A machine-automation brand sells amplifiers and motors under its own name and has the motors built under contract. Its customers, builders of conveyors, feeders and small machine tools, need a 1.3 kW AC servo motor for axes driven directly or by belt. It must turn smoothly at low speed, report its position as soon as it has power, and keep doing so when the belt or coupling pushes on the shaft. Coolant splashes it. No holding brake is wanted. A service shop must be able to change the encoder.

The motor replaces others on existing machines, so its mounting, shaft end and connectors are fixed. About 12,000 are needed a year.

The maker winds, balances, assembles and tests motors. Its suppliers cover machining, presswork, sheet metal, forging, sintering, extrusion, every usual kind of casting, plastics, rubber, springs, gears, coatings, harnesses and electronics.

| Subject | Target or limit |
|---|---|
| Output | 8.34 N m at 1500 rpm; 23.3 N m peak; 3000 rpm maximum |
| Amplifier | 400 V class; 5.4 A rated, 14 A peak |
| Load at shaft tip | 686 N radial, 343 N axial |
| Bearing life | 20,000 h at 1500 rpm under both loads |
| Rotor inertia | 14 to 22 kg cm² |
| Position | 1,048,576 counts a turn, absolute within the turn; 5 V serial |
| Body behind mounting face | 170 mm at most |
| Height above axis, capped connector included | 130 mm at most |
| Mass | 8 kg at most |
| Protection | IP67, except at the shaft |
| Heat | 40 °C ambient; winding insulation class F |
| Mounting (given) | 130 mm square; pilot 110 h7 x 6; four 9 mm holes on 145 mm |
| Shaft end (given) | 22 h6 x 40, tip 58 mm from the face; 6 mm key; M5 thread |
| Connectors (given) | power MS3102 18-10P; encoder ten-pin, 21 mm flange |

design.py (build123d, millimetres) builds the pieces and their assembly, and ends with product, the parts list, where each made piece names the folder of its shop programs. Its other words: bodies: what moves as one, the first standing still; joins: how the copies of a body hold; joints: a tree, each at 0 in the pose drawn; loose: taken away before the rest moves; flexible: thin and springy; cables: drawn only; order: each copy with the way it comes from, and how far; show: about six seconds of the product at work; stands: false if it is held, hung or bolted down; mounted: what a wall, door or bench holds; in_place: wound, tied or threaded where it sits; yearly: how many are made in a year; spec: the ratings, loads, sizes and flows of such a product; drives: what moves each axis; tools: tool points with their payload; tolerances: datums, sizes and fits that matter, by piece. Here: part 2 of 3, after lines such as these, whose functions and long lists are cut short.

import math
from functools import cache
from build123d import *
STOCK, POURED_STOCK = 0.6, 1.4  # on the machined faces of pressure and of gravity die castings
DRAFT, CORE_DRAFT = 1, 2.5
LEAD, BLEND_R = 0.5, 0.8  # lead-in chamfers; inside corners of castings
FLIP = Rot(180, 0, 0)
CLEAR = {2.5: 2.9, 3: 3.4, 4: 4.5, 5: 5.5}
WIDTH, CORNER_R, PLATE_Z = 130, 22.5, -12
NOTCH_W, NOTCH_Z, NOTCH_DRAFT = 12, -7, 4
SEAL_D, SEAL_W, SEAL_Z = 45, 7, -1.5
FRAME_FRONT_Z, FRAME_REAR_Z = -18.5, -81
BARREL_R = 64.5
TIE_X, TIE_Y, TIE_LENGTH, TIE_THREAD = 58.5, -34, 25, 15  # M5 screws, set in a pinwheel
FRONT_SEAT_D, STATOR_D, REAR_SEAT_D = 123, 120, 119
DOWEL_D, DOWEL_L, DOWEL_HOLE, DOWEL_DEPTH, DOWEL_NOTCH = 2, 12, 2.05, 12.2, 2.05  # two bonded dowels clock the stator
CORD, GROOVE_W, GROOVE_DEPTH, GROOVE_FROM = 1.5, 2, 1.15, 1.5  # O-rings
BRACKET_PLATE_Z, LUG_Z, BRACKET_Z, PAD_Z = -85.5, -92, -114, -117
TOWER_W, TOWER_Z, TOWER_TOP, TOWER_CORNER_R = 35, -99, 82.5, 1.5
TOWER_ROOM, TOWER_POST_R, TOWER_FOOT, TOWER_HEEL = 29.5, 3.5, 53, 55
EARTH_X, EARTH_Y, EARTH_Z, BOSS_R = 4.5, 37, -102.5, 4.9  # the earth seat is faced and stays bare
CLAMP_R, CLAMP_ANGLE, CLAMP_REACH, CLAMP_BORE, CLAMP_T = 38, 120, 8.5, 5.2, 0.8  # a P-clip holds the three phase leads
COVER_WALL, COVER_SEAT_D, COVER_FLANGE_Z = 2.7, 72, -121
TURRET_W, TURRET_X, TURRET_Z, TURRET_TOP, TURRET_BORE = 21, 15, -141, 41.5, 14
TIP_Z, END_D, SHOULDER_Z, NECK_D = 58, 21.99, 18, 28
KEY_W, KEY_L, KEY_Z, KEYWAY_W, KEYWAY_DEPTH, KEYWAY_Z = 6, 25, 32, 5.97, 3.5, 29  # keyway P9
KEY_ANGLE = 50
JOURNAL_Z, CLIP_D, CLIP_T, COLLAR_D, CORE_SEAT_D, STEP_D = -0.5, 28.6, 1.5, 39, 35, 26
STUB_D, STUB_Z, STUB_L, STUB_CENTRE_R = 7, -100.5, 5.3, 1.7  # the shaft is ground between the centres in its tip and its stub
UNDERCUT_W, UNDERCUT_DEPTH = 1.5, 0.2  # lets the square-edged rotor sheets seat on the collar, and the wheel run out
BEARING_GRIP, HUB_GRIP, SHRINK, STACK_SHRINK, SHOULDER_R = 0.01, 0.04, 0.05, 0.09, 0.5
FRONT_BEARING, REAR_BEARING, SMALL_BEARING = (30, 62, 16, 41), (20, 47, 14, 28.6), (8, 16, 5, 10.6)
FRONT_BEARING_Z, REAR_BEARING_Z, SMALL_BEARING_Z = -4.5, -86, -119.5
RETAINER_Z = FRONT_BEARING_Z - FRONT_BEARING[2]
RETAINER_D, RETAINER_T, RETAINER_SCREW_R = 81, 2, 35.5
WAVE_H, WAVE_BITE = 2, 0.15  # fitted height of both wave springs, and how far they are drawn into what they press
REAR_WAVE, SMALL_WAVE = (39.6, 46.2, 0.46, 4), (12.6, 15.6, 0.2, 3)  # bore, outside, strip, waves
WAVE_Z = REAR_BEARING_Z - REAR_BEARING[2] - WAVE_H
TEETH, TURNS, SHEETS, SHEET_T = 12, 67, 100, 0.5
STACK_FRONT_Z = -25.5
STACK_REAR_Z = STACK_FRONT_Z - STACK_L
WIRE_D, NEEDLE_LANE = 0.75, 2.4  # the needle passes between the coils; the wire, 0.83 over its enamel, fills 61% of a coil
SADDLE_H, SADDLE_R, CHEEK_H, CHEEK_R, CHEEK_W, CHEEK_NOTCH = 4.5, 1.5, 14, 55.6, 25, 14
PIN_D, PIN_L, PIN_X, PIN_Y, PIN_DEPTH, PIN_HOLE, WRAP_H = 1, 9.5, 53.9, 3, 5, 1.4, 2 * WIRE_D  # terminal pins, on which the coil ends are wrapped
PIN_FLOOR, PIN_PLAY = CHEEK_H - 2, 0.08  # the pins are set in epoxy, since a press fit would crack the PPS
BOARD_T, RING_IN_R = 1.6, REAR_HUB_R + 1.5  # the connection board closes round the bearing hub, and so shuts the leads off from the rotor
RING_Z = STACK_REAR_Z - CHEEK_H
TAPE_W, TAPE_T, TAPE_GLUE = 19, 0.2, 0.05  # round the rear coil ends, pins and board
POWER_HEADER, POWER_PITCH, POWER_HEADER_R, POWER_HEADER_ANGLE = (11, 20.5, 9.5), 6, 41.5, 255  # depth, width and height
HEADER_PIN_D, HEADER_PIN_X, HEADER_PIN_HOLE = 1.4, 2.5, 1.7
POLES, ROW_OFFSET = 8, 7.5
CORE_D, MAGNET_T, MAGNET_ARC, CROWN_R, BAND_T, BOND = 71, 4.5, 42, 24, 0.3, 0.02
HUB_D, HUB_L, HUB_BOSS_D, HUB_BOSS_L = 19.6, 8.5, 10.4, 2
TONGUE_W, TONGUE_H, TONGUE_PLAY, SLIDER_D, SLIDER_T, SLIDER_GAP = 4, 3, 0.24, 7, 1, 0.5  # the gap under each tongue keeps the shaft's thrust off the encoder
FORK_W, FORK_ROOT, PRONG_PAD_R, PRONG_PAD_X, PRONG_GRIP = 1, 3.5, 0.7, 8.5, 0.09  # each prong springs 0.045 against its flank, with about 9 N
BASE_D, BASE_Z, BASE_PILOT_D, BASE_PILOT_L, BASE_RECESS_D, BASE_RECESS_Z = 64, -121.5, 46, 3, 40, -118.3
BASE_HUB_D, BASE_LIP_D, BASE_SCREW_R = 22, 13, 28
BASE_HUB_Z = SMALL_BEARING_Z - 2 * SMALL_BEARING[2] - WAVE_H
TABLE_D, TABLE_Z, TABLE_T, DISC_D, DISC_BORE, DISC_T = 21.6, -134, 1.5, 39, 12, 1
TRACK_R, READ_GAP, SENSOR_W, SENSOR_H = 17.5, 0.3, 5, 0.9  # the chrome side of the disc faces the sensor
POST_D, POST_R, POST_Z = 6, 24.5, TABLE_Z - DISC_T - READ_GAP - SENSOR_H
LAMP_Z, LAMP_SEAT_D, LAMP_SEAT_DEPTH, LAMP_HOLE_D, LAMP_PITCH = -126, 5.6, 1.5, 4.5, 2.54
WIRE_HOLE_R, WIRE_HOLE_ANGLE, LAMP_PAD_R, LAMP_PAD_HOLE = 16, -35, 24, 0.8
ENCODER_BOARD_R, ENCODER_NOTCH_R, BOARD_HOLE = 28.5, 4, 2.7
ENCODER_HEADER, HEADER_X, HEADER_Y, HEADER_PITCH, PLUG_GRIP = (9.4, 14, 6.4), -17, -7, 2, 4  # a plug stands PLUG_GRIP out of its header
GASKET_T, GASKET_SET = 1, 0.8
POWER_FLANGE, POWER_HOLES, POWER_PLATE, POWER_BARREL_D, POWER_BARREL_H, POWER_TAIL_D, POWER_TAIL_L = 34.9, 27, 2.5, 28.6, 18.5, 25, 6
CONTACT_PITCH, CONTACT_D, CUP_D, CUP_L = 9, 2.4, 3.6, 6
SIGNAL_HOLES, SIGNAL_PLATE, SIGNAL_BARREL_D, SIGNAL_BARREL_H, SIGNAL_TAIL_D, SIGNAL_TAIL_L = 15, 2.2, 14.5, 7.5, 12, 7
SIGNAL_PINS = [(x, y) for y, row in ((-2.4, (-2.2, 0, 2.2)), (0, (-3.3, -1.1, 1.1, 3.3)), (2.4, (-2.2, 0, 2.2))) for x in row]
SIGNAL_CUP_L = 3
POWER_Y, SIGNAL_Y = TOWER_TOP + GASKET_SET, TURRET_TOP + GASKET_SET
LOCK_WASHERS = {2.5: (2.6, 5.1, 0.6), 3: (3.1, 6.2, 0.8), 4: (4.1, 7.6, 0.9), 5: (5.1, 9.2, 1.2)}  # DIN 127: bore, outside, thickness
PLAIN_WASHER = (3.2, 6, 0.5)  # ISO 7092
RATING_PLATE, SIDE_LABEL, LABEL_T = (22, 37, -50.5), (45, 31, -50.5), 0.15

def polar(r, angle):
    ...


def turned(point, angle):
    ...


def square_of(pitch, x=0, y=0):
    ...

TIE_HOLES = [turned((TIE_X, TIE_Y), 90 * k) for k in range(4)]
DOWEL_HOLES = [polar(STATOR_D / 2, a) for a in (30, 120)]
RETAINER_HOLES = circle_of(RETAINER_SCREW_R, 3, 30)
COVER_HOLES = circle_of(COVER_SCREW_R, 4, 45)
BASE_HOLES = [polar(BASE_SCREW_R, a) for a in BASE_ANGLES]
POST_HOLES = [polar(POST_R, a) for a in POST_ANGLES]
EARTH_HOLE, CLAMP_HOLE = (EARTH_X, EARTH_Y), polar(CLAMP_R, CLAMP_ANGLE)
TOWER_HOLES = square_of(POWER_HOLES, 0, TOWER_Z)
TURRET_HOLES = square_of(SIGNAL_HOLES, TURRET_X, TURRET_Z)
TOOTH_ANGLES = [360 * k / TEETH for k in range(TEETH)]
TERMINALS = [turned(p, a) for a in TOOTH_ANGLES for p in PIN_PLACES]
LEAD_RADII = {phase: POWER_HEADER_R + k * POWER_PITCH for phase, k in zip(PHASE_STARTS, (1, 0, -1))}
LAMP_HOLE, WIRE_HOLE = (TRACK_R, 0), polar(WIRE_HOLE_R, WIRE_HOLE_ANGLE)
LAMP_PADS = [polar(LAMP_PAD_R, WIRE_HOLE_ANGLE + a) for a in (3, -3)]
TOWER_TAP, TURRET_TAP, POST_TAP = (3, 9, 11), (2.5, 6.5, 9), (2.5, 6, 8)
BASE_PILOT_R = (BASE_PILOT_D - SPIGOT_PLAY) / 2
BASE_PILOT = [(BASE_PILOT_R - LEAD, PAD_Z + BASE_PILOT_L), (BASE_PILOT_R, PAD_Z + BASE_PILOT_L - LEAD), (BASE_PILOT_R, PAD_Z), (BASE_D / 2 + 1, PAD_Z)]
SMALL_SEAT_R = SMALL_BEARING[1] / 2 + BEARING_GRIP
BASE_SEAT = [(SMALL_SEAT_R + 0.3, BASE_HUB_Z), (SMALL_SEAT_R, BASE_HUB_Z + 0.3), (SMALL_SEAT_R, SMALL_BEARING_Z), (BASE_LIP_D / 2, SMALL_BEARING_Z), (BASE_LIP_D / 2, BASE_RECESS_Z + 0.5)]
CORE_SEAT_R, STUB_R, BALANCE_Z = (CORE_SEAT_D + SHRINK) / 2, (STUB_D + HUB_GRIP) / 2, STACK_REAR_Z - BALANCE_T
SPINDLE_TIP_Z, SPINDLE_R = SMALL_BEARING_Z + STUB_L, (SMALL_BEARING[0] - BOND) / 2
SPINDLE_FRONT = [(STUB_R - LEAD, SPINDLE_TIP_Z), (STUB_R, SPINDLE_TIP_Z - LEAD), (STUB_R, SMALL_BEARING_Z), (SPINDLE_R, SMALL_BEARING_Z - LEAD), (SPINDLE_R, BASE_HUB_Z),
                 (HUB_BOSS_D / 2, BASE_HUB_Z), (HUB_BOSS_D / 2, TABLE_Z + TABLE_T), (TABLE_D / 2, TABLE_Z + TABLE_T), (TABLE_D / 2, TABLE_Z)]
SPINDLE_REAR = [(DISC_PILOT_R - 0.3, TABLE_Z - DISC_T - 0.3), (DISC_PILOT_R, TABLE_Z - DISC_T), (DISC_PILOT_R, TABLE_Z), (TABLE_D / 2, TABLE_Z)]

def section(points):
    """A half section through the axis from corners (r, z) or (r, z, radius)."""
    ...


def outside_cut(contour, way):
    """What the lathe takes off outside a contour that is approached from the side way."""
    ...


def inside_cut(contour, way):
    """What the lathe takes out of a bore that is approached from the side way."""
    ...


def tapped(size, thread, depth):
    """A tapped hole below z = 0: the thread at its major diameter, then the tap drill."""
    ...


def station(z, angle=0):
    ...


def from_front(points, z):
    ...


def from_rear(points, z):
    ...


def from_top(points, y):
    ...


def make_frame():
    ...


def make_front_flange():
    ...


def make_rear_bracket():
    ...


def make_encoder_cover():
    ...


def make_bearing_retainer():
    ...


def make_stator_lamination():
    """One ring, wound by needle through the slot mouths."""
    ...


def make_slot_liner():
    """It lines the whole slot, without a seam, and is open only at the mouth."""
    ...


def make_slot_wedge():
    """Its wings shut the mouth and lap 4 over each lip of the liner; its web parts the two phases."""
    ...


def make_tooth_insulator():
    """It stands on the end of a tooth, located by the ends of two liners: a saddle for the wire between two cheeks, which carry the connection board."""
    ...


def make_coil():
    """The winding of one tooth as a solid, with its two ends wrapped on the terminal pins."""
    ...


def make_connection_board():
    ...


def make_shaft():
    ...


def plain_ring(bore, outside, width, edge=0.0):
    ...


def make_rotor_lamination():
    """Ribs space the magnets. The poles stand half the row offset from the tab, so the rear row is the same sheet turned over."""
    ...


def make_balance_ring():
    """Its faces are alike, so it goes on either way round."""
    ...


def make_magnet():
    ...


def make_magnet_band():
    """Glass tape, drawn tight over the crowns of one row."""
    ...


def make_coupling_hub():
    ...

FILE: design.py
def make_coupling_disc():
    """The slider of the Oldham coupling: a forked tongue on each face, at right angles, whose prongs spring against the flanks of the hub's slot."""
    height, half = SLIDER_T / 2 + TONGUE_H, (TONGUE_W - TONGUE_PLAY) / 2
    with BuildSketch() as fork:
        Rectangle(HUB_D - 1, 2 * half)
        with GridLocations(HUB_D, 0, 2, 1):
            SlotOverall(HUB_D - 2 * FORK_ROOT, FORK_W, mode=Mode.SUBTRACT)
    with BuildPart() as tongue:
        extrude(fork.sketch, height, taper=DRAFT / 2)
        pad = revolve(section([(0, 0), (PRONG_PAD_R, 0), (PRONG_PAD_R, height - 0.9), (PRONG_PAD_R - 0.3, height - 0.3), (0, height - 0.3)]), Axis.Z, mode=Mode.PRIVATE)
        with GridLocations(2 * PRONG_PAD_X, TONGUE_W + PRONG_GRIP - 2 * PRONG_PAD_R, 2, 2):
            add(pad)
    with BuildPart() as disc:
        Cylinder(SLIDER_D / 2, SLIDER_T)
        with Locations(station(0), station(0, 90) * FLIP):
            add(tongue.part)
        Hole(1)
    return disc.part


@cache
def base_casting():
    face_z, tip_z = PAD_Z + STOCK, PAD_Z + BASE_PILOT_L
    with BuildPart() as casting:
        pilot, recess, seat, hub = BASE_PILOT_R + STOCK, BASE_RECESS_D / 2, SMALL_SEAT_R - STOCK, BASE_HUB_D / 2
        revolve(section([(BASE_LIP_D / 2 - STOCK, BASE_RECESS_Z), (recess, BASE_RECESS_Z, 1), (recess + 0.35, tip_z), (pilot - 0.15, tip_z), (pilot, face_z), (BASE_D / 2, face_z),
                         (BASE_D / 2 - 0.2, BASE_Z), (hub + 0.3, BASE_Z, BLEND_R), (hub, BASE_HUB_Z), (seat + 0.3, BASE_HUB_Z), (seat - 0.25, SMALL_BEARING_Z - STOCK),
                         (BASE_LIP_D / 2 - STOCK + 0.15, SMALL_BEARING_Z - STOCK)]), Axis.Z)
        with BuildSketch(Plane.XY.offset(BASE_Z)):
            with Locations(*POST_HOLES):
                Circle(POST_D / 2 + 0.4)
        extrude(amount=POST_Z - STOCK - BASE_Z, taper=1.5 * DRAFT)
        with BuildSketch(Plane.XY.offset(BASE_Z)):
            with Locations((TRACK_R - 1.5, 0)):
                Circle(6.5)
        extrude(amount=LAMP_Z - LAMP_SEAT_DEPTH - BASE_Z, taper=3)
    return casting.part


def make_encoder_base():
    with BuildPart() as base:
        add(base_casting())
        revolve(outside_cut(BASE_PILOT, 1), Axis.Z, mode=Mode.SUBTRACT)
        revolve(inside_cut(BASE_SEAT, -1), Axis.Z, mode=Mode.SUBTRACT)
        with Locations((0, 0, POST_Z)):  # the posts are faced with the bearing seat, and so set the reading gap
            Cylinder(BASE_D / 2, 2 * STOCK, align=(Align.CENTER, Align.CENTER, Align.MAX), mode=Mode.SUBTRACT)
        with Locations(*from_front([*BASE_HOLES, WIRE_HOLE], PAD_Z)):
            Hole(CLEAR[3] / 2)
        with Locations(*from_rear([LAMP_HOLE], LAMP_Z - LAMP_SEAT_DEPTH)):
            CounterBoreHole(LAMP_HOLE_D / 2, LAMP_SEAT_D / 2, LAMP_SEAT_DEPTH)
        hole = tapped(*POST_TAP)
        with Locations(*from_rear(POST_HOLES, POST_Z)):
            add(hole, mode=Mode.SUBTRACT)
    return base.part


def make_encoder_spindle():
    with BuildPart() as spindle:
        revolve(section([(0, SPINDLE_TIP_Z), *SPINDLE_FRONT, *SPINDLE_REAR[-2::-1], (0, SPINDLE_REAR[0][1])]), Axis.Z)
    return spindle.part


def on_board(points):
    """Places in the motor as the encoder board has them, which lies top down."""
    return [(x, -y) for x, y in points]


def make_encoder_board():
    """Its top faces the rear; the notches let a driver reach the screws of the base."""
    with BuildPart() as board:
        with BuildSketch():
            Circle(ENCODER_BOARD_R)
            with Locations(*on_board(BASE_HOLES)):
                Circle(ENCODER_NOTCH_R, mode=Mode.SUBTRACT)
            with Locations(*on_board(POST_HOLES)):
                Circle(BOARD_HOLE / 2, mode=Mode.SUBTRACT)
            with Locations(*on_board(LAMP_PADS)):
                Circle(LAMP_PAD_HOLE / 2, mode=Mode.SUBTRACT)
        extrude(amount=BOARD_T)
    return board.part


# Bought parts


def make_code_disc():
    return plain_ring(DISC_BORE, DISC_D, DISC_T, 0.2)


def ball_track(size, play):
    """The room that the row of balls sweeps."""
    bore, outside, width, _ = size
    with BuildPart(mode=Mode.PRIVATE) as track:
        with Locations((0, 0, width / 2)):
            Torus((bore + outside) / 4, 0.14 * (outside - bore) + play)
    return track.part


def make_inner_ring(size):
    with BuildPart() as ring:
        add(plain_ring(size[0], size[3], size[2], min(size[2] / 20, 0.6)))
        add(ball_track(size, 0.02), mode=Mode.SUBTRACT)
    return ring.part


def make_outer_ring(size):
    """The outer ring with its balls and seals; the seals lie a little below its faces."""
    bore, lip, outside, width = size[3] / 2 + 0.05, 0.42 * size[1], size[1] / 2, size[2]
    edge = max(width / 25, 0.3)
    with BuildPart() as ring:
        revolve(section([(bore, 0.3), (lip, 0.3), (lip, 0), (outside - edge, 0), (outside, edge), (outside, width - edge), (outside - edge, width),
                         (lip, width), (lip, width - 0.3), (bore, width - 0.3)]), Axis.Z)
        add(ball_track(size, 0))
    return ring.part


def make_shaft_seal():
    shaft, case = NECK_D / 2, SEAL_D / 2
    with BuildPart() as seal:
        revolve(section([(case - LEAD, 0), (case + 0.1, 1), (case + 0.1, SEAL_W - LEAD), (case - LEAD, SEAL_W), (case - 2, SEAL_W), (case - 2.5, SEAL_W - 1.5), (shaft + 3, SEAL_W - 1.5),
                         (shaft + 2.5, SEAL_W - 0.3), (shaft, SEAL_W - 0.3), (shaft + 1, SEAL_W - 2), (shaft - 0.2, 2.6), (shaft + 0.8, 1.5), (shaft + 3, 1.5), (shaft + 2.5, 4),
                         (case - 1.6, 4), (case - 1.6, 0)]), Axis.Z)
    return seal.part


def make_o_ring(seat_d):
    """As it sits, stretched onto the floor of its groove."""
    with BuildPart() as ring:
        Torus(seat_d / 2 - GROOVE_DEPTH / 2, CORD / 2)
    return ring.part


def make_circlip():
    with BuildPart() as clip:
        with BuildSketch():
            with Locations((-0.7, 0)):
                Circle(CLIP_D / 2 + 2.8)
            with Locations(*[polar(CLIP_D / 2 + 2.4, a) for a in (12, -12)]):
                Circle(2.6)
                Circle(1, mode=Mode.SUBTRACT)
            Circle(CLIP_D / 2, mode=Mode.SUBTRACT)
            Rectangle(CLIP_D, 2, align=(Align.MIN, Align.CENTER), mode=Mode.SUBTRACT)
        extrude(amount=CLIP_T)
    return clip.part


def make_wave_spring(size):
    """Drawn a little into both faces that it presses."""
    bore, outside, strip, waves = size
    rise, span = WAVE_H + 2 * WAVE_BITE - strip, 0.465 * bore * math.sin(math.pi / waves)
    with BuildPart() as wave:
        with BuildSketch(Plane.YZ):
            with BuildLine():
                for z in (0, strip):
                    Line((-outside, z), (-span, z))
                    Spline((-span, z), (0, z + rise), (span, z), tangents=((1, 0), (1, 0)))
                    Line((span, z), (outside, z))
                for y in (-outside, outside):
                    Line((y, 0), (y, strip))
            make_face()
        extrude(amount=outside)
        with BuildSketch(Plane.XY.offset(-1)):
            Polygon((0, 0), polar(2 * outside, -180 / waves), polar(2 * outside, 180 / waves), align=None)
            Circle(outside / 2, mode=Mode.INTERSECT)
            Circle(bore / 2, mode=Mode.SUBTRACT)
        extrude(amount=WAVE_H + 2, mode=Mode.INTERSECT)
    with BuildPart() as spring:
        with PolarLocations(0, waves):
            add(wave.part)
    return spring.part


def make_bearing_spacer():
    return plain_ring(SMALL_BEARING[0], SMALL_BEARING[0] + 2, WAVE_H)


def make_terminal_pin():
    with BuildPart() as pin:
        Cylinder(PIN_D / 2, PIN_L, align=(Align.CENTER, Align.CENTER, Align.MIN))
        chamfer(pin.edges().filter_by(GeomType.CIRCLE), 0.3)
    return pin.part


def make_winding_tape():
    return plain_ring(2 * (CHEEK_R + TAPE_GLUE), 2 * (CHEEK_R + TAPE_T), TAPE_W)


def make_dowel():
    with BuildPart() as dowel:
        Cylinder(DOWEL_D / 2, DOWEL_L, align=(Align.CENTER, Align.CENTER, Align.MIN))
        chamfer(dowel.edges().filter_by(GeomType.CIRCLE), 0.2)
    return dowel.part


def make_key():
    with BuildPart() as key:
        Box(KEY_W, KEY_W, KEY_L, align=(Align.MIN, Align.CENTER, Align.MIN))
        chamfer(key.edges(), 0.35)
    return key.part


def screw_shank(d, length):
    return [(0, -length), (0.38 * d, -length), (d / 2, 0.12 * d - length), (d / 2, 0)]


def make_socket_screw(d, length, head_d, head_h, key, button=False):
    crown = [(head_d / 2, 0.15 * head_h), (0.45 * head_d, 0.45 * head_h), (0.25 * head_d, head_h)] if button else [(head_d / 2, 0.9 * head_h), (0.45 * head_d, head_h)]
    with BuildPart() as screw:
        revolve(section([*screw_shank(d, length), (head_d / 2, 0), *crown, (0, head_h)]), Axis.Z)
        with BuildSketch(Plane.XY.offset(head_h)):
            RegularPolygon(key / 2, 6, major_radius=False)
        extrude(amount=-0.55 * head_h, mode=Mode.SUBTRACT)
    return screw.part


def make_pan_screw(d, length):
    head_r, head_h = {2.5: (2.5, 2.1), 3: (2.8, 2.4), 4: (4, 3.1)}[d]
    with BuildPart() as screw:
        revolve(section([*screw_shank(d, length), (head_r, 0), (head_r, head_h, 0.5 * head_h), (0, head_h)]), Axis.Z)
        with BuildSketch(Plane.XY.offset(head_h)):
            Rectangle(d, d / 4)
            Rectangle(d / 4, d)
        extrude(amount=-0.55 * head_h, mode=Mode.SUBTRACT)
    return screw.part


def make_lock_washer(size):
    bore, outside, thickness = LOCK_WASHERS[size]
    with BuildPart() as washer:
        add(plain_ring(bore, outside, thickness))
        Box(outside, 0.4, 3 * thickness, align=(Align.MIN, Align.CENTER, Align.CENTER), mode=Mode.SUBTRACT)
    return washer.part


def receptacle_plate(width, pitch, screw):
    with BuildSketch() as plate:
        RectangleRounded(width, width, (width - pitch) / 2 - 0.5)
        with Locations(*square_of(pitch)):
            Circle(screw / 2 + 0.1, mode=Mode.SUBTRACT)
    return plate.sketch


def make_gasket(width, pitch, screw, bore):
    with BuildPart() as gasket:
        extrude(receptacle_plate(width, pitch, screw), GASKET_T / 2, both=True)
        Hole(bore / 2 + 0.2)
    return gasket.part


def make_power_receptacle():
    r, top, pitch = POWER_BARREL_D / 2, POWER_PLATE + POWER_BARREL_H, 25.4 / 18
    crests = [p for k in range(10) for z in [POWER_PLATE + 2 + k * pitch] for p in ((r, z), (r - 0.6, z + 0.5), (r, z + 1))]
    with BuildPart() as receptacle:
        extrude(receptacle_plate(POWER_FLANGE, POWER_HOLES, 3), POWER_PLATE)
        revolve(section([(0, -POWER_TAIL_L), (POWER_TAIL_D / 2, -POWER_TAIL_L), (POWER_TAIL_D / 2, 1), (r, 1), *crests, (r, top - 2), (r - 0.9, top),
                         (r - 2.2, top), (r - 2.2, POWER_PLATE + 2), (0, POWER_PLATE + 2)]), Axis.Z)
        with Locations((r - 2.4, 0, POWER_PLATE)):  # polarising key
            Box(2.4, 1.6, POWER_BARREL_H - 1, align=(Align.CENTER, Align.CENTER, Align.MIN))
        with Locations(*square_of(CONTACT_PITCH)):
            Hole((CONTACT_D - SHRINK) / 2)
    return receptacle.part


def make_power_contact():
    r, tip, cup = CONTACT_D / 2, POWER_PLATE + POWER_BARREL_H - 2, -POWER_TAIL_L - CUP_L
    with BuildPart() as contact:
        revolve(section([(0, tip), (r, tip, 1), (r, -POWER_TAIL_L), (CUP_D / 2, -POWER_TAIL_L), (CUP_D / 2, cup), (1.3, cup), (1.3, cup + 4), (0, cup + 4)]), Axis.Z)
    return contact.part


def make_encoder_receptacle():
    r, top = SIGNAL_BARREL_D / 2, SIGNAL_PLATE + SIGNAL_BARREL_H
    with BuildPart() as receptacle:
        extrude(receptacle_plate(TURRET_W, SIGNAL_HOLES, 2.5), SIGNAL_PLATE)
        revolve(section([(0, -SIGNAL_TAIL_L), (SIGNAL_TAIL_D / 2, -SIGNAL_TAIL_L), (SIGNAL_TAIL_D / 2, 1), (r, 1), (r, top - 4), (r - 0.6, top - 3.5), (r - 0.6, top - 2.5), (r, top - 2),
                         (r, top - LEAD), (r - LEAD, top), (r - 1.5, top), (r - 1.5, SIGNAL_PLATE), (0, SIGNAL_PLATE)]), Axis.Z)
        with Locations((r - 1.6, 0, SIGNAL_PLATE)):  # polarising key
            Box(1.4, 1.2, SIGNAL_BARREL_H - 1, align=(Align.CENTER, Align.CENTER, Align.MIN))
        with BuildSketch(Plane.XY.offset(-SIGNAL_TAIL_L - SIGNAL_CUP_L)):
            with Locations(*SIGNAL_PINS):
                Circle(0.5)
        extrude(amount=SIGNAL_TAIL_L + SIGNAL_CUP_L + top - 2)
    return receptacle.part


def make_connector_cap():
    """Dipped vinyl, with the drip at its top; it grips the thread of the barrel."""
    r, wall, straight = POWER_BARREL_D / 2 - 0.15, 1.65, POWER_BARREL_H
    with BuildPart() as cap:
        with BuildSketch(Plane.XZ):
            with BuildLine():
                Polyline((r, straight), (r, LEAD), (r + LEAD, 0), (r + wall, 0), (r + wall, straight - 1))
                Spline((r + wall, straight - 1), (14.3, 21.8), (10, 24.8), (4.5, 26.8), (2.2, 28.8), (0, 29.8), tangents=((0, 1), (-1, 0)))
                Line((0, 29.8), (0, 25))
                Spline((0, 25), (9, 23.4), (r, straight), tangents=((1, 0), (0, -1)))
            make_face()
        revolve(axis=Axis.Z)
    return cap.part


def make_earth_terminal():
    with BuildPart() as terminal:
        with BuildSketch():
            Circle(4)
            Rectangle(4, 8, align=(Align.CENTER, Align.MIN))
            Circle(2.15, mode=Mode.SUBTRACT)
        extrude(amount=0.8)
        with BuildSketch(Plane.XZ.offset(-6)):
            with Locations((0, 2)):
                Circle(2)
                Circle(1.25, mode=Mode.SUBTRACT)
        extrude(amount=-5)
    return terminal.part


def make_lead_clip():
    """A P-clip: both legs lie under the screw, and the loop holds the leads."""
    r = CLAMP_BORE / 2 + CLAMP_T
    with BuildPart() as clip:
        with BuildSketch(Plane.XZ):
            with Locations((-4, 0)):
                Rectangle(CLAMP_REACH + 4, 2 * CLAMP_T, align=Align.MIN)
            with Locations((CLAMP_REACH, r)):
                Circle(r)
                Circle(CLAMP_BORE / 2, mode=Mode.SUBTRACT)
        extrude(amount=4, both=True)
        Hole(CLEAR[4] / 2)
    return clip.part


def make_lamp():
    """A TO-46 can, whose glass lens makes a parallel beam."""
    with BuildPart() as lamp:
        revolve(section([(0, 0), (2.75, 0), (2.75, 0.4), (2.35, 0.4), (2.35, 4.5), (2, 4.5), (2, 6, 1.4), (0, 6)]), Axis.Z)
        with GridLocations(LAMP_PITCH, 0, 2, 1):
            Cylinder(0.225, 4, align=(Align.CENTER, Align.CENTER, Align.MAX))
    return lamp.part


def make_lead_sleeve():
    """It covers one lead of the LED and its solder joint, all the way through the base."""
    return plain_ring(1, 1.5, BASE_RECESS_Z - LAMP_Z)


def make_wire_sleeve():
    return plain_ring(3, CLEAR[3] - BOND, BASE_RECESS_Z - BASE_Z)


def make_encoder_sensor():
    with BuildPart() as sensor:
        Box(SENSOR_W, SENSOR_W, SENSOR_H, align=(Align.CENTER, Align.CENTER, Align.MIN))
    return sensor.part


def make_header(size, pins=()):
    """Side-entry socket with its back at x = 0, its mouth toward +x and a slot for the latch of the plug, which keys it."""
    depth, width, height = size
    with BuildPart() as header:
        Box(depth, width, height, align=(Align.MIN, Align.CENTER, Align.MIN))
        with Locations((depth, 0, height / 2)):
            Box(depth, width - 2, height - 2.4, mode=Mode.SUBTRACT)
        with Locations((depth, 0, height)):
            Box(depth, 4, 3, mode=Mode.SUBTRACT)
        for y in pins:
            with Locations((HEADER_PIN_X, y, 0)):
                Cylinder(HEADER_PIN_D / 2, BOARD_T + 1, align=(Align.CENTER, Align.CENTER, Align.MAX))
    return header.part


def make_plug(size):
    depth, width, height = size
    with BuildPart() as plug:
        with Locations((depth / 2, 0, height / 2)):
            Box(depth / 2 + PLUG_GRIP, width - 1.96, height - 2.4, align=(Align.MIN, Align.CENTER, Align.CENTER))
        with Locations((depth, 0, height - 0.8)):
            Box(depth / 2, 3.8, 1)
    return plug.part


def make_label(size):
    with BuildPart() as label:
        with BuildSketch():
            Circle(BARREL_R + LABEL_T)
            Circle(BARREL_R, mode=Mode.SUBTRACT)
        extrude(amount=size[1], both=True)
        with BuildSketch(Plane.YZ):
            RectangleRounded(size[0], size[1], 1.5)
        extrude(amount=WIDTH, mode=Mode.INTERSECT)
    return label.part

# The motor lies on its rails, with the shaft along +x
MOTOR = Plane((0, 0, WIDTH / 2), x_dir=(0, 1, 0), z_dir=(1, 0, 0)).location
ROTOR = MOTOR * Rot(0, 0, KEY_ANGLE)
STACK_MIDDLE_Z = (STACK_FRONT_Z + STACK_REAR_Z) / 2
SLIDER_Z = STUB_Z - HUB_L - SLIDER_GAP - SLIDER_T / 2
GROOVE_MIDDLE = GROOVE_FROM + GROOVE_W / 2
ROWS = ((STACK_MIDDLE_Z, ROW_OFFSET / 2), (STACK_REAR_Z, -ROW_OFFSET / 2))
MAGNET_PLACES = [(z, a + 360 * k / POLES) for z, a in ROWS for k in range(POLES)]
SHEET_MIDDLES = [STACK_FRONT_Z - (k + 0.5) * SHEET_T for k in range(SHEETS)]
SMALL_WAVE_Z = SMALL_BEARING_Z - SMALL_BEARING[2] - WAVE_H
RING_BACK_Z = RING_Z - BOARD_T


def on_washer(size):
    return station(LOCK_WASHERS[size][2])


if __name__ == "__main__":
    lamination, liner, insulator, coil = make_stator_lamination(), make_slot_liner(), make_tooth_insulator(), make_coil()
    wedge, terminal, rotor_sheet, lead_sleeve = make_slot_wedge(), make_terminal_pin(), make_rotor_lamination(), make_lead_sleeve()
    magnet, band, hub, contact, dowel = make_magnet(), make_magnet_band(), make_coupling_hub(), make_power_contact(), make_dowel()
    small_inner, small_outer = make_inner_ring(SMALL_BEARING), make_outer_ring(SMALL_BEARING)
    tie_screw, retainer_screw = make_socket_screw(5, TIE_LENGTH, 8.5, 5, 4), make_socket_screw(3, 8, 5.7, 1.65, 2, button=True)
    cover_screw, tower_screw, base_screw, small_screw = make_pan_screw(4, 10), make_pan_screw(3, 12), make_pan_screw(3, 10), make_pan_screw(2.5, 8)
    board_screw, plain_washer, washers = make_pan_screw(2.5, 6), plain_ring(*PLAIN_WASHER), {size: make_lock_washer(size) for size in LOCK_WASHERS}
    tie_seats = [*from_front(TIE_HOLES, NOTCH_Z), *from_rear(TIE_HOLES, LUG_Z)]
    tower_seats, turret_seats = from_top(TOWER_HOLES, POWER_Y + POWER_PLATE), from_top(TURRET_HOLES, SIGNAL_Y + SIGNAL_PLATE)
    board_seats, base_seats, cover_seats = from_rear(POST_HOLES, POST_Z - BOARD_T), from_rear(BASE_HOLES, BASE_Z), from_rear(COVER_HOLES, COVER_FLANGE_Z)
    power, signal = MOTOR * from_top([(0, TOWER_Z)], POWER_Y)[0], MOTOR * from_top([(TURRET_X, TURRET_Z)], SIGNAL_Y)[0]
    header = MOTOR * from_rear([(HEADER_X, HEADER_Y)], POST_Z - BOARD_T)[0]
    earth = MOTOR * Location((EARTH_X, EARTH_Y, EARTH_Z), (0, 0, -90))
    clip = MOTOR * Location((*CLAMP_HOLE, EARTH_Z), (0, 0, CLAMP_ANGLE))
    socket = MOTOR * station(RING_BACK_Z, POWER_HEADER_ANGLE) * Pos(POWER_HEADER_R, HEADER_PIN_X) * Rot(0, 0, -90) * FLIP
    small_stations = [station(SMALL_WAVE_Z + WAVE_H), station(BASE_HUB_Z)]
    assembly = Compound(children=[
        MOTOR * make_frame(),  # Frame-1
        MOTOR * make_front_flange(),  # Front flange-1
        MOTOR * make_rear_bracket(),  # Rear bracket-1
        MOTOR * make_encoder_cover(),  # Encoder cover-1
        *[MOTOR * station(STACK_REAR_Z + k * SHEET_T) * lamination for k in range(SHEETS)],  # Stator lamination
        *[MOTOR * place * dowel for place in from_front(DOWEL_HOLES, STACK_FRONT_Z - DOWEL_L)],  # Stator dowel
        *[MOTOR * station(STACK_MIDDLE_Z, a) * liner for a in TOOTH_ANGLES],  # Slot liner
        *[MOTOR * station(STACK_MIDDLE_Z, a) * wedge for a in TOOTH_ANGLES],  # Slot wedge
        *[MOTOR * end * insulator for a in TOOTH_ANGLES for end in (station(STACK_FRONT_Z, a), station(STACK_REAR_Z, a) * FLIP)],  # Tooth insulator
        *[MOTOR * station(STACK_MIDDLE_Z, a) * coil for a in TOOTH_ANGLES],  # Coil
        *[MOTOR * place * terminal for place in from_rear(TERMINALS, STACK_REAR_Z - PIN_FLOOR + PIN_DEPTH)],  # Terminal pin
        MOTOR * station(RING_BACK_Z) * make_connection_board(),  # Connection board-1
        socket * make_header(POWER_HEADER, (-POWER_PITCH, 0, POWER_PITCH)),  # Power header-1
        socket * make_plug(POWER_HEADER),  # Power plug-1
        MOTOR * station(STACK_REAR_Z - TAPE_W) * make_winding_tape(),  # Winding tape-1
        ROTOR * make_shaft(),  # Shaft-1
        ROTOR * Pos(END_D / 2 - KEYWAY_DEPTH, 0, KEY_Z) * make_key(),  # Key-1
        *[ROTOR * station(z) * (FLIP if z < STACK_MIDDLE_Z else Location()) * rotor_sheet for z in SHEET_MIDDLES],  # Rotor lamination
        *[ROTOR * station(z, a) * magnet for z, a in MAGNET_PLACES],  # Magnet
        *[ROTOR * station(z + 2, a) * band for z, a in ROWS],  # Magnet band
        ROTOR * station(BALANCE_Z) * make_balance_ring(),  # Balance ring-1
        ROTOR * station(RETAINER_Z) * make_inner_ring(FRONT_BEARING),  # Front bearing inner ring-1
        MOTOR * station(RETAINER_Z) * make_outer_ring(FRONT_BEARING),  # Front bearing outer ring-1
        ROTOR * station(WAVE_Z + WAVE_H) * make_inner_ring(REAR_BEARING),  # Rear bearing inner ring-1
        MOTOR * station(WAVE_Z + WAVE_H) * make_outer_ring(REAR_BEARING),  # Rear bearing outer ring-1
        ROTOR * station(FRONT_BEARING_Z) * make_circlip(),  # Circlip-1
        MOTOR * station(RETAINER_Z - RETAINER_T) * make_bearing_retainer(),  # Bearing retainer-1
        *[MOTOR * place * retainer_screw for place in from_rear(RETAINER_HOLES, RETAINER_Z - RETAINER_T)],  # Retainer screw
        MOTOR * station(WAVE_Z - WAVE_BITE) * make_wave_spring(REAR_WAVE),  # Wave spring-1
        MOTOR * station(SEAL_Z) * make_shaft_seal(),  # Shaft seal-1
        MOTOR * station(FRAME_FRONT_Z - GROOVE_MIDDLE) * make_o_ring(FRONT_SEAT_D),  # Flange O-ring-1
        MOTOR * station(FRAME_REAR_Z + GROOVE_MIDDLE) * make_o_ring(REAR_SEAT_D),  # Bracket O-ring-1
        MOTOR * station(PAD_Z - GROOVE_MIDDLE) * make_o_ring(COVER_SEAT_D),  # Cover O-ring-1
        *[MOTOR * seat * washers[5] for seat in tie_seats],  # Frame washer
        *[MOTOR * seat * on_washer(5) * tie_screw for seat in tie_seats],  # Frame screw
        earth * make_earth_terminal(),  # Earth terminal-1
        earth * station(0.8) * washers[4],  # Earth washer-1
        earth * station(0.8) * on_washer(4) * make_pan_screw(4, 8),  # Earth screw-1
        clip * make_lead_clip(),  # Lead clip-1
        clip * station(2 * CLAMP_T) * make_pan_screw(4, 8),  # Clip screw-1
        power * station(-GASKET_SET / 2) * make_gasket(POWER_FLANGE, POWER_HOLES, 3, POWER_TAIL_D),  # Power gasket-1
        power * make_power_receptacle(),  # Power receptacle-1
        *[power * Pos(x, y) * contact for x, y in square_of(CONTACT_PITCH)],  # Power contact
        *[MOTOR * seat * plain_washer for seat in tower_seats],  # Plain washer
        *[MOTOR * seat * station(PLAIN_WASHER[2]) * washers[3] for seat in tower_seats],  # Receptacle washer
        *[MOTOR * seat * station(PLAIN_WASHER[2]) * on_washer(3) * tower_screw for seat in tower_seats],  # Receptacle screw
        power * station(POWER_PLATE) * make_connector_cap(),  # Connector cap-1
        ROTOR * station(STUB_Z) * FLIP * hub,  # Coupling hub-1
        ROTOR * station(SMALL_BEARING_Z, 90) * hub,  # Coupling hub-2
        ROTOR * station(SLIDER_Z) * make_coupling_disc(),  # Coupling disc-1
        MOTOR * make_encoder_base(),  # Encoder base-1
        *[ROTOR * place * small_inner for place in small_stations],  # Encoder bearing inner ring
        *[MOTOR * place * small_outer for place in small_stations],  # Encoder bearing outer ring
        ROTOR * station(SMALL_WAVE_Z) * make_bearing_spacer(),  # Bearing spacer-1
        MOTOR * station(SMALL_WAVE_Z - WAVE_BITE) * make_wave_spring(SMALL_WAVE),  # Encoder wave spring-1
        ROTOR * make_encoder_spindle(),  # Encoder spindle-1
        ROTOR * station(TABLE_Z - DISC_T) * make_code_disc(),  # Code disc-1
        MOTOR * Pos(TRACK_R, 0, LAMP_Z) * FLIP * make_lamp(),  # Encoder LED-1
        *[MOTOR * Pos(TRACK_R + side * LAMP_PITCH / 2, 0, LAMP_Z) * lead_sleeve for side in (1, -1)],  # Lead sleeve
        MOTOR * Pos(*WIRE_HOLE, BASE_Z) * make_wire_sleeve(),  # Wire sleeve-1
        MOTOR * Pos(TRACK_R, 0, POST_Z) * make_encoder_sensor(),  # Encoder sensor-1
        MOTOR * station(POST_Z) * FLIP * make_encoder_board(),  # Encoder board-1
        header * make_header(ENCODER_HEADER),  # Encoder header-1
        header * make_plug(ENCODER_HEADER),  # Encoder plug-1
        *[MOTOR * seat * washers[2.5] for seat in board_seats],  # Board washer
        *[MOTOR * seat * on_washer(2.5) * board_screw for seat in board_seats],  # Board screw
        *[MOTOR * seat * washers[3] for seat in base_seats],  # Encoder washer
        *[MOTOR * seat * on_washer(3) * base_screw for seat in base_seats],  # Encoder screw
        *[MOTOR * seat * washers[4] for seat in cover_seats],  # Cover washer
        *[MOTOR * seat * on_washer(4) * cover_screw for seat in cover_seats],  # Cover screw
        signal * station(-GASKET_SET / 2) * make_gasket(TURRET_W, SIGNAL_HOLES, 2.5, SIGNAL_TAIL_D),  # Encoder gasket-1
        signal * make_encoder_receptacle(),  # Encoder receptacle-1
        *[MOTOR * seat * washers[2.5] for seat in turret_seats],  # Turret washer
        *[MOTOR * seat * on_washer(2.5) * small_screw for seat in turret_seats],  # Turret screw
        MOTOR * station(RATING_PLATE[2], 90) * make_label(RATING_PLATE),  # Rating plate-1
        MOTOR * station(SIDE_LABEL[2], 180) * make_label(SIDE_LABEL),  # Side label-1
    ])


def copies(name, count, first=1):
    return [f"{name}-{k}" for k in range(first, first + count)]


def put(names, way, travel):
    return {"put": [names] if isinstance(names, str) else names, "from": way, "travel": travel}


def placed(x, y, z):
    return [z, x, y + WIDTH / 2]


def cable(d, finish, *stops):
    """Stops are (x, y, z, direction) in the coordinates of the pieces."""
    return {"d": d, "finish": finish, "through": [["stator", placed(x, y, z), [w, u, v]] for x, y, z, (u, v, w) in stops]}


def lead(colour, *stops):
    return cable(2.4, f"{colour} plastic", *stops)


def around(r, angle, z, way):
    """A stop on a circle round the shaft, heading anticlockwise (way 1) or clockwise."""
    return *polar(r, angle), z, (*polar(way, angle + 90), 0)


def phase_lead(phase, colour, x, z, bundle):
    """From the plug, a third of a turn round the hub, through the clip and up the tower to the cup at x, z; bundle is its place among the three, which twist on their way to the clip."""
    plug = turned((LEAD_RADII[phase], HEADER_PIN_X - POWER_HEADER[0] - PLUG_GRIP), POWER_HEADER_ANGLE)
    r, height = CLAMP_R + CLAMP_REACH, EARTH_Z + CLAMP_BORE / 2 + CLAMP_T
    run = [around(r + out, CLAMP_ANGLE + a, height + up, -1) for a in (80, 65, 50, 35, 20, 5, -5) for out, up in [polar(1.4, bundle - 1.5 * max(a, 0))]]
    return lead(colour, (*plug, RING_BACK_Z - POWER_HEADER[2] / 2, (*polar(1, POWER_HEADER_ANGLE - 90), 0)), *run,
                (x, TOWER_FOOT + 6, min(z, TOWER_Z + 2), (0, 1, 0)), (x, CUP_Y, z, (0, 1, 0)))


def lamp_wire(colour, side, pad):
    """From a lead of the LED, in a bow through the recess of the base, and back through the wire hole to its pad."""
    a, b, z = (TRACK_R + side * LAMP_PITCH / 2, 0), (WIRE_HOLE[0] + side * 0.6, WIRE_HOLE[1]), BASE_RECESS_Z + 0.5
    bow = ((a[0] + b[0]) / 2, b[1] / 2, z + math.dist(a, b) / 2, (b[0] - a[0], b[1], 0))
    return cable(0.8, f"{colour} plastic", (*a, LAMP_Z + 4, (0, 0, 1)), (*a, z, (0, 0, 1)), bow, (*b, z, (0, 0, -1)), (*b, BASE_Z - 0.5, (0, 0, -1)), (*pad, POST_Z, (0, 0, -1)))


def radial(angle):
    return [0, *polar(1, angle)]


FRONT, REAR, UP = [1, 0, 0], [-1, 0, 0], [0, 0, 1]
LAMINATIONS, ROTOR_SHEETS, MAGNETS = copies("Stator lamination", SHEETS), copies("Rotor lamination", SHEETS), copies("Magnet", 2 * POLES)
LINERS, WEDGES, COILS = copies("Slot liner", TEETH), copies("Slot wedge", TEETH), copies("Coil", TEETH)
INSULATORS, PINS = copies("Tooth insulator", 2 * TEETH), copies("Terminal pin", 2 * TEETH)
CUP_Y, CUP_X = POWER_Y - POWER_TAIL_L - CUP_L, CONTACT_PITCH / 2
FRONT_CUP_Z, REAR_CUP_Z = TOWER_Z + CUP_X, TOWER_Z - CUP_X
PLUG_Z, SIGNAL_CUP_Y = POST_Z - BOARD_T - ENCODER_HEADER[2] / 2, SIGNAL_Y - SIGNAL_TAIL_L - SIGNAL_CUP_L
LOOP_R, LOOP_Z = 13, -147  # a turn of spare harness lets the cover be held aside while it is plugged in
HARNESS = zip(("red", "black", "blue", "white", "green"), (SIGNAL_PINS[k] for k in (3, 7, 8, 9, 6)))

product = {
    "name": "AC servo motor, 1.3 kW, 400 V, 130 mm flange",
    "yearly": 12000,
    "pieces": {
        "Frame": {"folder": "frame", "material": "aluminium 6063-T6", "finish": "black paint"},
        "Front flange": {"folder": "front_flange", "material": "aluminium A356", "finish": "black paint"},  # its masked face and pilot stay bright
        "Rear bracket": {"folder": "rear_bracket", "material": "aluminium A380", "finish": "black paint"},
        "Encoder cover": {"folder": "encoder_cover", "material": "aluminium A380", "finish": "black paint"},
        "Stator lamination": {"folder": "stator_lamination", "material": "electrical steel M400-50A", "finish": "steel"},
        "Slot liner": {"folder": "slot_liner", "material": "PET", "finish": "#e0c98a plastic"},  # polyester film between polyester fleece (DMD), class F
        "Slot wedge": {"folder": "slot_wedge", "material": "PPSU", "finish": "#e0c98a plastic"},
        "Tooth insulator": {"folder": "tooth_insulator", "material": "PPS-GF40", "finish": "#e6d9b4 plastic"},
        "Connection board": {"folder": "connection_board", "material": "FR4", "finish": "green plastic"},
        "Shaft": {"folder": "shaft", "material": "steel C45", "finish": "steel"},
        "Rotor lamination": {"folder": "rotor_lamination", "material": "electrical steel M400-50A", "finish": "steel"},
        "Balance ring": {"folder": "balance_ring", "material": "brass C360", "finish": "brass"},
        "Bearing retainer": {"folder": "bearing_retainer", "material": "steel DC01", "finish": "zinc steel"},
        "Coupling hub": {"folder": "coupling_hub", "material": "aluminium 7075-T6", "finish": "dark grey anodised aluminium"},
        "Coupling disc": {"folder": "coupling_disc", "material": "PPS-GF40", "finish": "black plastic"},
        "Encoder base": {"folder": "encoder_base", "material": "aluminium A380", "finish": "aluminium"},
        "Encoder spindle": {"folder": "encoder_spindle", "material": "stainless steel 303", "finish": "stainless steel"},
        "Encoder board": {"folder": "encoder_board", "material": "FR4", "finish": "green plastic"},
        "Coil": {"bought": f"enamelled copper winding wire {WIRE_D} mm, grade 2, class 180, {TURNS} turns", "material": "copper", "finish": "copper", "grams": 42},
        "Terminal pin": {"bought": "tinned bobbin terminal pin 1 x 9.5", "material": "phosphor bronze", "finish": "zinc steel"},
        "Winding tape": {"bought": "adhesive aramid insulating tape 19 x 0.2, class F", "finish": "#e0c98a plastic", "grams": 1.3},
        "Power header": {"bought": "keyed three-way connector header, side entry, 6 mm pitch, 600 V 16 A, 150 C", "finish": "white plastic", "grams": 3},
        "Power plug": {"bought": "keyed three-way connector plug with latch and crimp contacts, 600 V 16 A, 150 C", "finish": "white plastic", "grams": 2.5},
        "Lead clip": {"bought": "P-clip 5 mm for M4, heat-stabilised nylon", "finish": "white plastic", "grams": 0.4},
        "Clip screw": {"bought": "ISO7045 M4x8"},  # set with thread-locker
        "Magnet": {"bought": "NdFeB N42SH arc magnet 27 x 25 x 4.5, nickel plated", "finish": "nickel", "grams": 20},
        "Magnet band": {"bought": "glass-fibre banding tape 21 x 0.3", "finish": "#d8cf9a plastic", "grams": 3},
        "Stator dowel": {"bought": "ISO2338 2x12"},
        "Key": {"bought": "parallel key DIN 6885 B 6x6x25", "material": "steel C45", "finish": "steel"},
        "Front bearing inner ring": {"bought": "ball bearing 6206-2RS, 30 x 62 x 16", "finish": "steel", "grams": 65},
        "Front bearing outer ring": {"bought": "ball bearing 6206-2RS, 30 x 62 x 16", "finish": "steel", "grams": 135},
        "Rear bearing inner ring": {"bought": "BEARING 6204"},
        "Rear bearing outer ring": {"bought": "BEARING 6204"},
        "Encoder bearing inner ring": {"bought": "BEARING 688"},
        "Encoder bearing outer ring": {"bought": "BEARING 688"},
        "Bearing spacer": {"bought": "ground spacer ring 8 x 10 x 2 for miniature bearings", "material": "stainless steel 303", "finish": "stainless steel"},
        "Encoder wave spring": {"bought": "wave spring washer for a 16 mm bearing, 3 waves, free height 2.8, 15 N at 2", "material": "spring steel", "finish": "blackened steel", "flexible": True},
        "Circlip": {"bought": "circlip DIN 471 30x1.5", "material": "spring steel", "finish": "blackened steel", "flexible": True},
        "Wave spring": {"bought": "wave spring washer for a 47 mm bearing, 4 waves, free height 3.8, 130 N at 2", "material": "spring steel", "finish": "blackened steel", "flexible": True},
        "Shaft seal": {"bought": "radial shaft seal DIN 3760 AS 28x45x7 NBR", "material": "rubber NBR", "finish": "black rubber", "grams": 12},
        "Flange O-ring": {"bought": "ORING 120x1.5", "material": "rubber NBR"},
        "Bracket O-ring": {"bought": "ORING 116x1.5", "material": "rubber NBR"},
        "Cover O-ring": {"bought": "ORING 69x1.5", "material": "rubber NBR"},
        "Frame screw": {"bought": "ISO4762 M5x25", "finish": "blackened steel"},
        "Frame washer": {"bought": "spring washer DIN 127 M5", "material": "spring steel", "finish": "blackened steel"},
        "Retainer screw": {"bought": "ISO7380 M3x8"},  # set with thread-locker
        "Earth screw": {"bought": "ISO7045 M4x8"},
        "Earth terminal": {"bought": "ring terminal M4, 1.5 mm2, tinned", "material": "copper", "finish": "zinc steel"},
        "Power receptacle": {"bought": "waterproof receptacle, MS3102 18-10P pattern, shell and insert, 500 V", "finish": "#3a3f3e paint", "grams": 28},
        "Power contact": {"bought": "size 12 pin contact with solder cup, 23 A", "material": "brass C360", "finish": "chrome"},
        "Power gasket": {"bought": "flange gasket for shell size 18, 1 mm NBR", "material": "rubber NBR", "finish": "black rubber"},
        "Receptacle screw": {"bought": "ISO7045 M3x12", "finish": "zinc steel"},
        "Plain washer": {"bought": "small plain washer ISO 7092 M3", "material": "steel DC01", "finish": "zinc steel"},
        **{f"{name} washer": {"bought": f"spring washer DIN 127 M{size}", "material": "spring steel", "finish": "zinc steel"}
           for name, size in (("Receptacle", 3), ("Earth", 4), ("Board", 2.5), ("Encoder", 3), ("Cover", 4), ("Turret", 2.5))},
        "Connector cap": {"bought": "soft vinyl protective cap 28 x 25", "material": "TPE", "finish": "black plastic"},  # TPE stands for soft PVC
        "Code disc": {"bought": "chrome-on-glass encoder disc 39 x 12 x 1, three nonius tracks of 1024, 1023 and 992 lines", "material": "glass", "finish": "clear"},
        "Encoder LED": {"bought": "infrared encoder LED 850 nm with collimating lens, TO-46 with isolated case, 125 C", "finish": "chrome", "grams": 0.3},
        "Encoder sensor": {"bought": "phased photodiode array iC-PN3924 with its reticle, optoQFN 5 x 5, 110 C", "finish": "black plastic", "grams": 0.1},
        "Lead sleeve": {"bought": "silicone sleeving 1 x 0.25", "material": "silicone", "finish": "white rubber"},
        "Wire sleeve": {"bought": "silicone sleeving 3 x 0.2", "material": "silicone", "finish": "white rubber"},
        "Encoder header": {"bought": "connector header Molex DuraClik 502352-0500, 125 C", "finish": "white plastic", "grams": 0.8},
        "Encoder plug": {"bought": "connector plug Molex DuraClik, five-way, with crimp contacts, 125 C", "finish": "white plastic", "grams": 0.5},
        "Board screw": {"bought": "ISO7045 M2.5x6"},
        "Encoder screw": {"bought": "ISO7045 M3x10"},
        "Cover screw": {"bought": "ISO7045 M4x10", "finish": "zinc steel"},
        "Encoder receptacle": {"bought": "ten-pin circular connector receptacle CM10-R10P, 5 V DC inlet and data", "finish": "#3a3f3e paint", "grams": 9},
        "Encoder gasket": {"bought": "flange gasket for CM10, 1 mm NBR", "material": "rubber NBR", "finish": "black rubber"},
        "Turret screw": {"bought": "ISO7045 M2.5x8", "finish": "zinc steel"},
        "Rating plate": {"bought": "self-adhesive polyester label 37 x 22", "material": "PET", "finish": "white plastic"},
        "Side label": {"bought": "self-adhesive polyester label 45 x 31", "material": "PET", "finish": "white plastic"},
    },
    "bodies": {
        "stator": ["Frame-1"],
        "rotor": ["Shaft-1", "Key-1", *ROTOR_SHEETS, *MAGNETS, *copies("Magnet band", 2), "Balance ring-1", "Circlip-1", "Front bearing inner ring-1", "Rear bearing inner ring-1",
                  *copies("Coupling hub", 2), "Coupling disc-1", "Encoder spindle-1", *copies("Encoder bearing inner ring", 2), "Bearing spacer-1", "Code disc-1"],
        "cap": ["Connector cap-1"],
    },
    "joins": [
        # The sheets are bonded by their varnish. The stator is shrunk into the frame on a film of heat-conducting epoxy (180 C),
        # which carries torque and heat when the warm frame lets go; the dipped winding bonds liners, wedges and insulators
        *[[a, b, "glue"] for stack in (LAMINATIONS, ROTOR_SHEETS) for a, b in zip(stack, stack[1:])],
        *[[a, "Frame-1", kind] for a in LAMINATIONS for kind in ("press", "glue")],
        *[[a, b, "glue"] for a in copies("Stator dowel", 2) for b in ("Frame-1", LAMINATIONS[-1])],
        *[[a, b, "glue"] for others in (COILS, WEDGES) for a, b in zip(LINERS, others)],
        *[[a, COILS[k // 2], "glue"] for k, a in enumerate(INSULATORS)],
        *[[a, LAMINATIONS[k % 2 - 1], "glue"] for k, a in enumerate(INSULATORS)],
        *[[a, INSULATORS[k // 2 * 2 + 1], "glue"] for k, a in enumerate(PINS)],
        *[[a, b, "solder"] for k, a in enumerate(PINS) for b in (COILS[k // 2], "Connection board-1")],
        ["Power header-1", "Connection board-1", "solder"],
        ["Winding tape-1", "Connection board-1", "glue"],
        *[[a, "Shaft-1", "press"] for a in (*ROTOR_SHEETS[round(UNDERCUT_W / SHEET_T):], "Balance ring-1", "Key-1", "Front bearing inner ring-1", "Rear bearing inner ring-1", "Coupling hub-1")],
        *[[a, ROTOR_SHEETS[k // POLES * SHEETS // 2 + SHEETS // 4], "glue"] for k, a in enumerate(MAGNETS)],
        *[[a, f"Magnet band-{k // POLES + 1}", "glue"] for k, a in enumerate(MAGNETS)],
        ["Circlip-1", "Shaft-1", "snap"],
        ["Shaft seal-1", "Front flange-1", "press"],
        *[[a, "Power receptacle-1", "press"] for a in copies("Power contact", 4)],
        *[[a, "Encoder base-1", "glue"] for a in (*copies("Encoder bearing outer ring", 2), "Encoder LED-1", "Wire sleeve-1")],
        *[[a, "Encoder LED-1", "glue"] for a in copies("Lead sleeve", 2)],
        *[[a, "Encoder spindle-1", "glue"] for a in (*copies("Encoder bearing inner ring", 2), "Code disc-1")],
        ["Coupling hub-2", "Encoder spindle-1", "press"],
        *[[a, "Encoder board-1", "solder"] for a in ("Encoder header-1", "Encoder sensor-1")],
        *[[f"{a} plug-1", f"{a} header-1", "press"] for a in ("Power", "Encoder")],
        ["Rating plate-1", "Frame-1", "glue"],
        ["Side label-1", "Frame-1", "glue"],
    ],
    "joints": [
        {"name": "shaft", "type": "hinge", "on": "stator", "moves": "rotor", "at": placed(0, 0, 0), "axis": FRONT},
        {"name": "cap", "type": "slide", "on": "stator", "moves": "cap", "at": placed(0, POWER_Y, TOWER_Z), "axis": UP, "range": [0, 40], "loose": True},
    ],
    # 268 turns and 1.6 ohm a phase. With the magnets at 105 C and the iron's saturation: rated torque at 4.6 A, peak at 13.6 A of the 14 A allowed.
    # Cold, 350 V stand between the lines at the top speed of 3000 rpm
    "drives": [{"joint": "shaft", "by": ["Coil-1", "Magnet-1"], "rated": 8.34, "peak": 23.3, "speed": 18000, "brake": False}],
    "tools": [{"on": "Shaft-1", "at": placed(0, 0, TIP_Z), "payload_kg": 70}],
    # Power: three phases from the amplifier, 400 V class, 5.4 A rated and 14 A peak, on contacts A, B, C (23 A), through 1.5 mm2 leads
    #   and a keyed plug (16 A) to the connection board, and so to the pins of the coils. Contact D is earthed on a bare seat with a screw of its own in the rear bracket.
    #   Seen on the pins, clockwise from the key: A is U, B is V, C is W, and D is earth.
    # Encoder: 5 V, 0.15 A from the amplifier, with 0 V, the RS-485 pair and the shield, through the five-wire harness to the header.
    #   The board makes its own 3.3 V and feeds the LED through two wires. Its three tracks give the angle within a turn as soon as it has power.
    # There is no brake and no fan. The amplifier, in its own cabinet, holds the driver, the fuses, the overload trip and the stop circuit that removes torque.
    "cables": [
        phase_lead("U", "red", CUP_X, FRONT_CUP_Z, 150),
        phase_lead("V", "white", -CUP_X, FRONT_CUP_Z, 30),
        phase_lead("W", "blue", -CUP_X, REAR_CUP_Z, 270),
        lead("green", (EARTH_X + 11, EARTH_Y, EARTH_Z + 2, (1, 0, 0)), (EARTH_X + 18.5, EARTH_Y + 7.5, EARTH_Z + 2, (0, 1, 0)), (EARTH_X + 11, EARTH_Y + 15, EARTH_Z + 1, (-1, 0, 0)),
             (CUP_X, TOWER_FOOT + 10, REAR_CUP_Z, (0, 1, 0)), (CUP_X, CUP_Y, REAR_CUP_Z, (0, 1, 0))),
        *[cable(1, f"{colour} plastic", (HEADER_X + ENCODER_HEADER[0] + PLUG_GRIP, HEADER_Y + (2 - k) * HEADER_PITCH, PLUG_Z, (1, 0, 0)), around(LOOP_R + 1.2 * k, 10, PLUG_Z - 2, 1),
                *[around(LOOP_R + 1.2 * k, a, LOOP_Z, 1) for a in (100, 160, 220, 280)], around(LOOP_R + 7 + 1.2 * k, 0, LOOP_Z, 1), (TURRET_X + x, SIGNAL_CUP_Y, TURRET_Z - y, (0, 1, 0)))
          for k, (colour, (x, y)) in enumerate(HARNESS)],
        lamp_wire("red", 1, LAMP_PADS[0]),
        lamp_wire("black", -1, LAMP_PADS[1]),
    ],
    "order": [
        {"group": "connection ring", "steps": [
            {"put": ["Connection board-1"]},
            put("Power header-1", REAR, 10)]},
        {"group": "wound stator", "steps": [
            {"put": LAMINATIONS[:1]},
            *[put(a, FRONT, 10) for a in LAMINATIONS[1:]],
            put(LINERS, FRONT, 60),
            put(INSULATORS[::2], FRONT, 15),
            put(INSULATORS[1::2], REAR, 15),
            put(PINS, REAR, 15),
            {"put": COILS, "in_place": "wound"},  # the winder wraps both ends on their pins, where they are soldered
            put(WEDGES, FRONT, 75),
            put("@connection ring", REAR, 15),
            {"put": ["Winding tape-1"], "in_place": "wound"}]},
        {"group": "rotor core", "steps": [
            {"put": ROTOR_SHEETS[:1]},
            *[put(a, REAR, 10) for a in ROTOR_SHEETS[1:]]]},
        {"group": "rotor", "steps": [
            {"put": ["Shaft-1"]},
            put("@rotor core", REAR, 90),  # bonded first, and put on hot
            put("Balance ring-1", REAR, 40),  # hot
            # The magnets are laid between the ribs unmagnetised: the rear row against the ribs of the front row, the front row against the rear
            *[put(a, radial(KEY_ANGLE + angle), 10) for a, (_, angle) in zip(MAGNETS[::-1], MAGNET_PLACES[::-1])],
            {"put": copies("Magnet band", 2), "in_place": "wound"},  # then the rotor is magnetised, clocked by its keyway, and balanced
            put(["Rear bearing inner ring-1", "Rear bearing outer ring-1"], REAR, 30),
            put("Coupling hub-1", REAR, 15)]},
        {"group": "front end", "steps": [
            {"put": ["Front flange-1"]},
            put(["Front bearing inner ring-1", "Front bearing outer ring-1"], REAR, 30),
            put("Bearing retainer-1", REAR, 15),
            put(copies("Retainer screw", 3), REAR, 15),
            put("Flange O-ring-1", REAR, 10),
            put("@rotor", REAR, 90),
            put("Circlip-1", FRONT, 70),
            put("Shaft seal-1", FRONT, 70)]},
        # The leads are soldered to the cups and crimped to plug and ring terminal on the bench
        {"group": "power connector", "steps": [
            {"put": ["Power receptacle-1"]},
            put(copies("Power contact", 4), [0, 0, -1], 35)]},
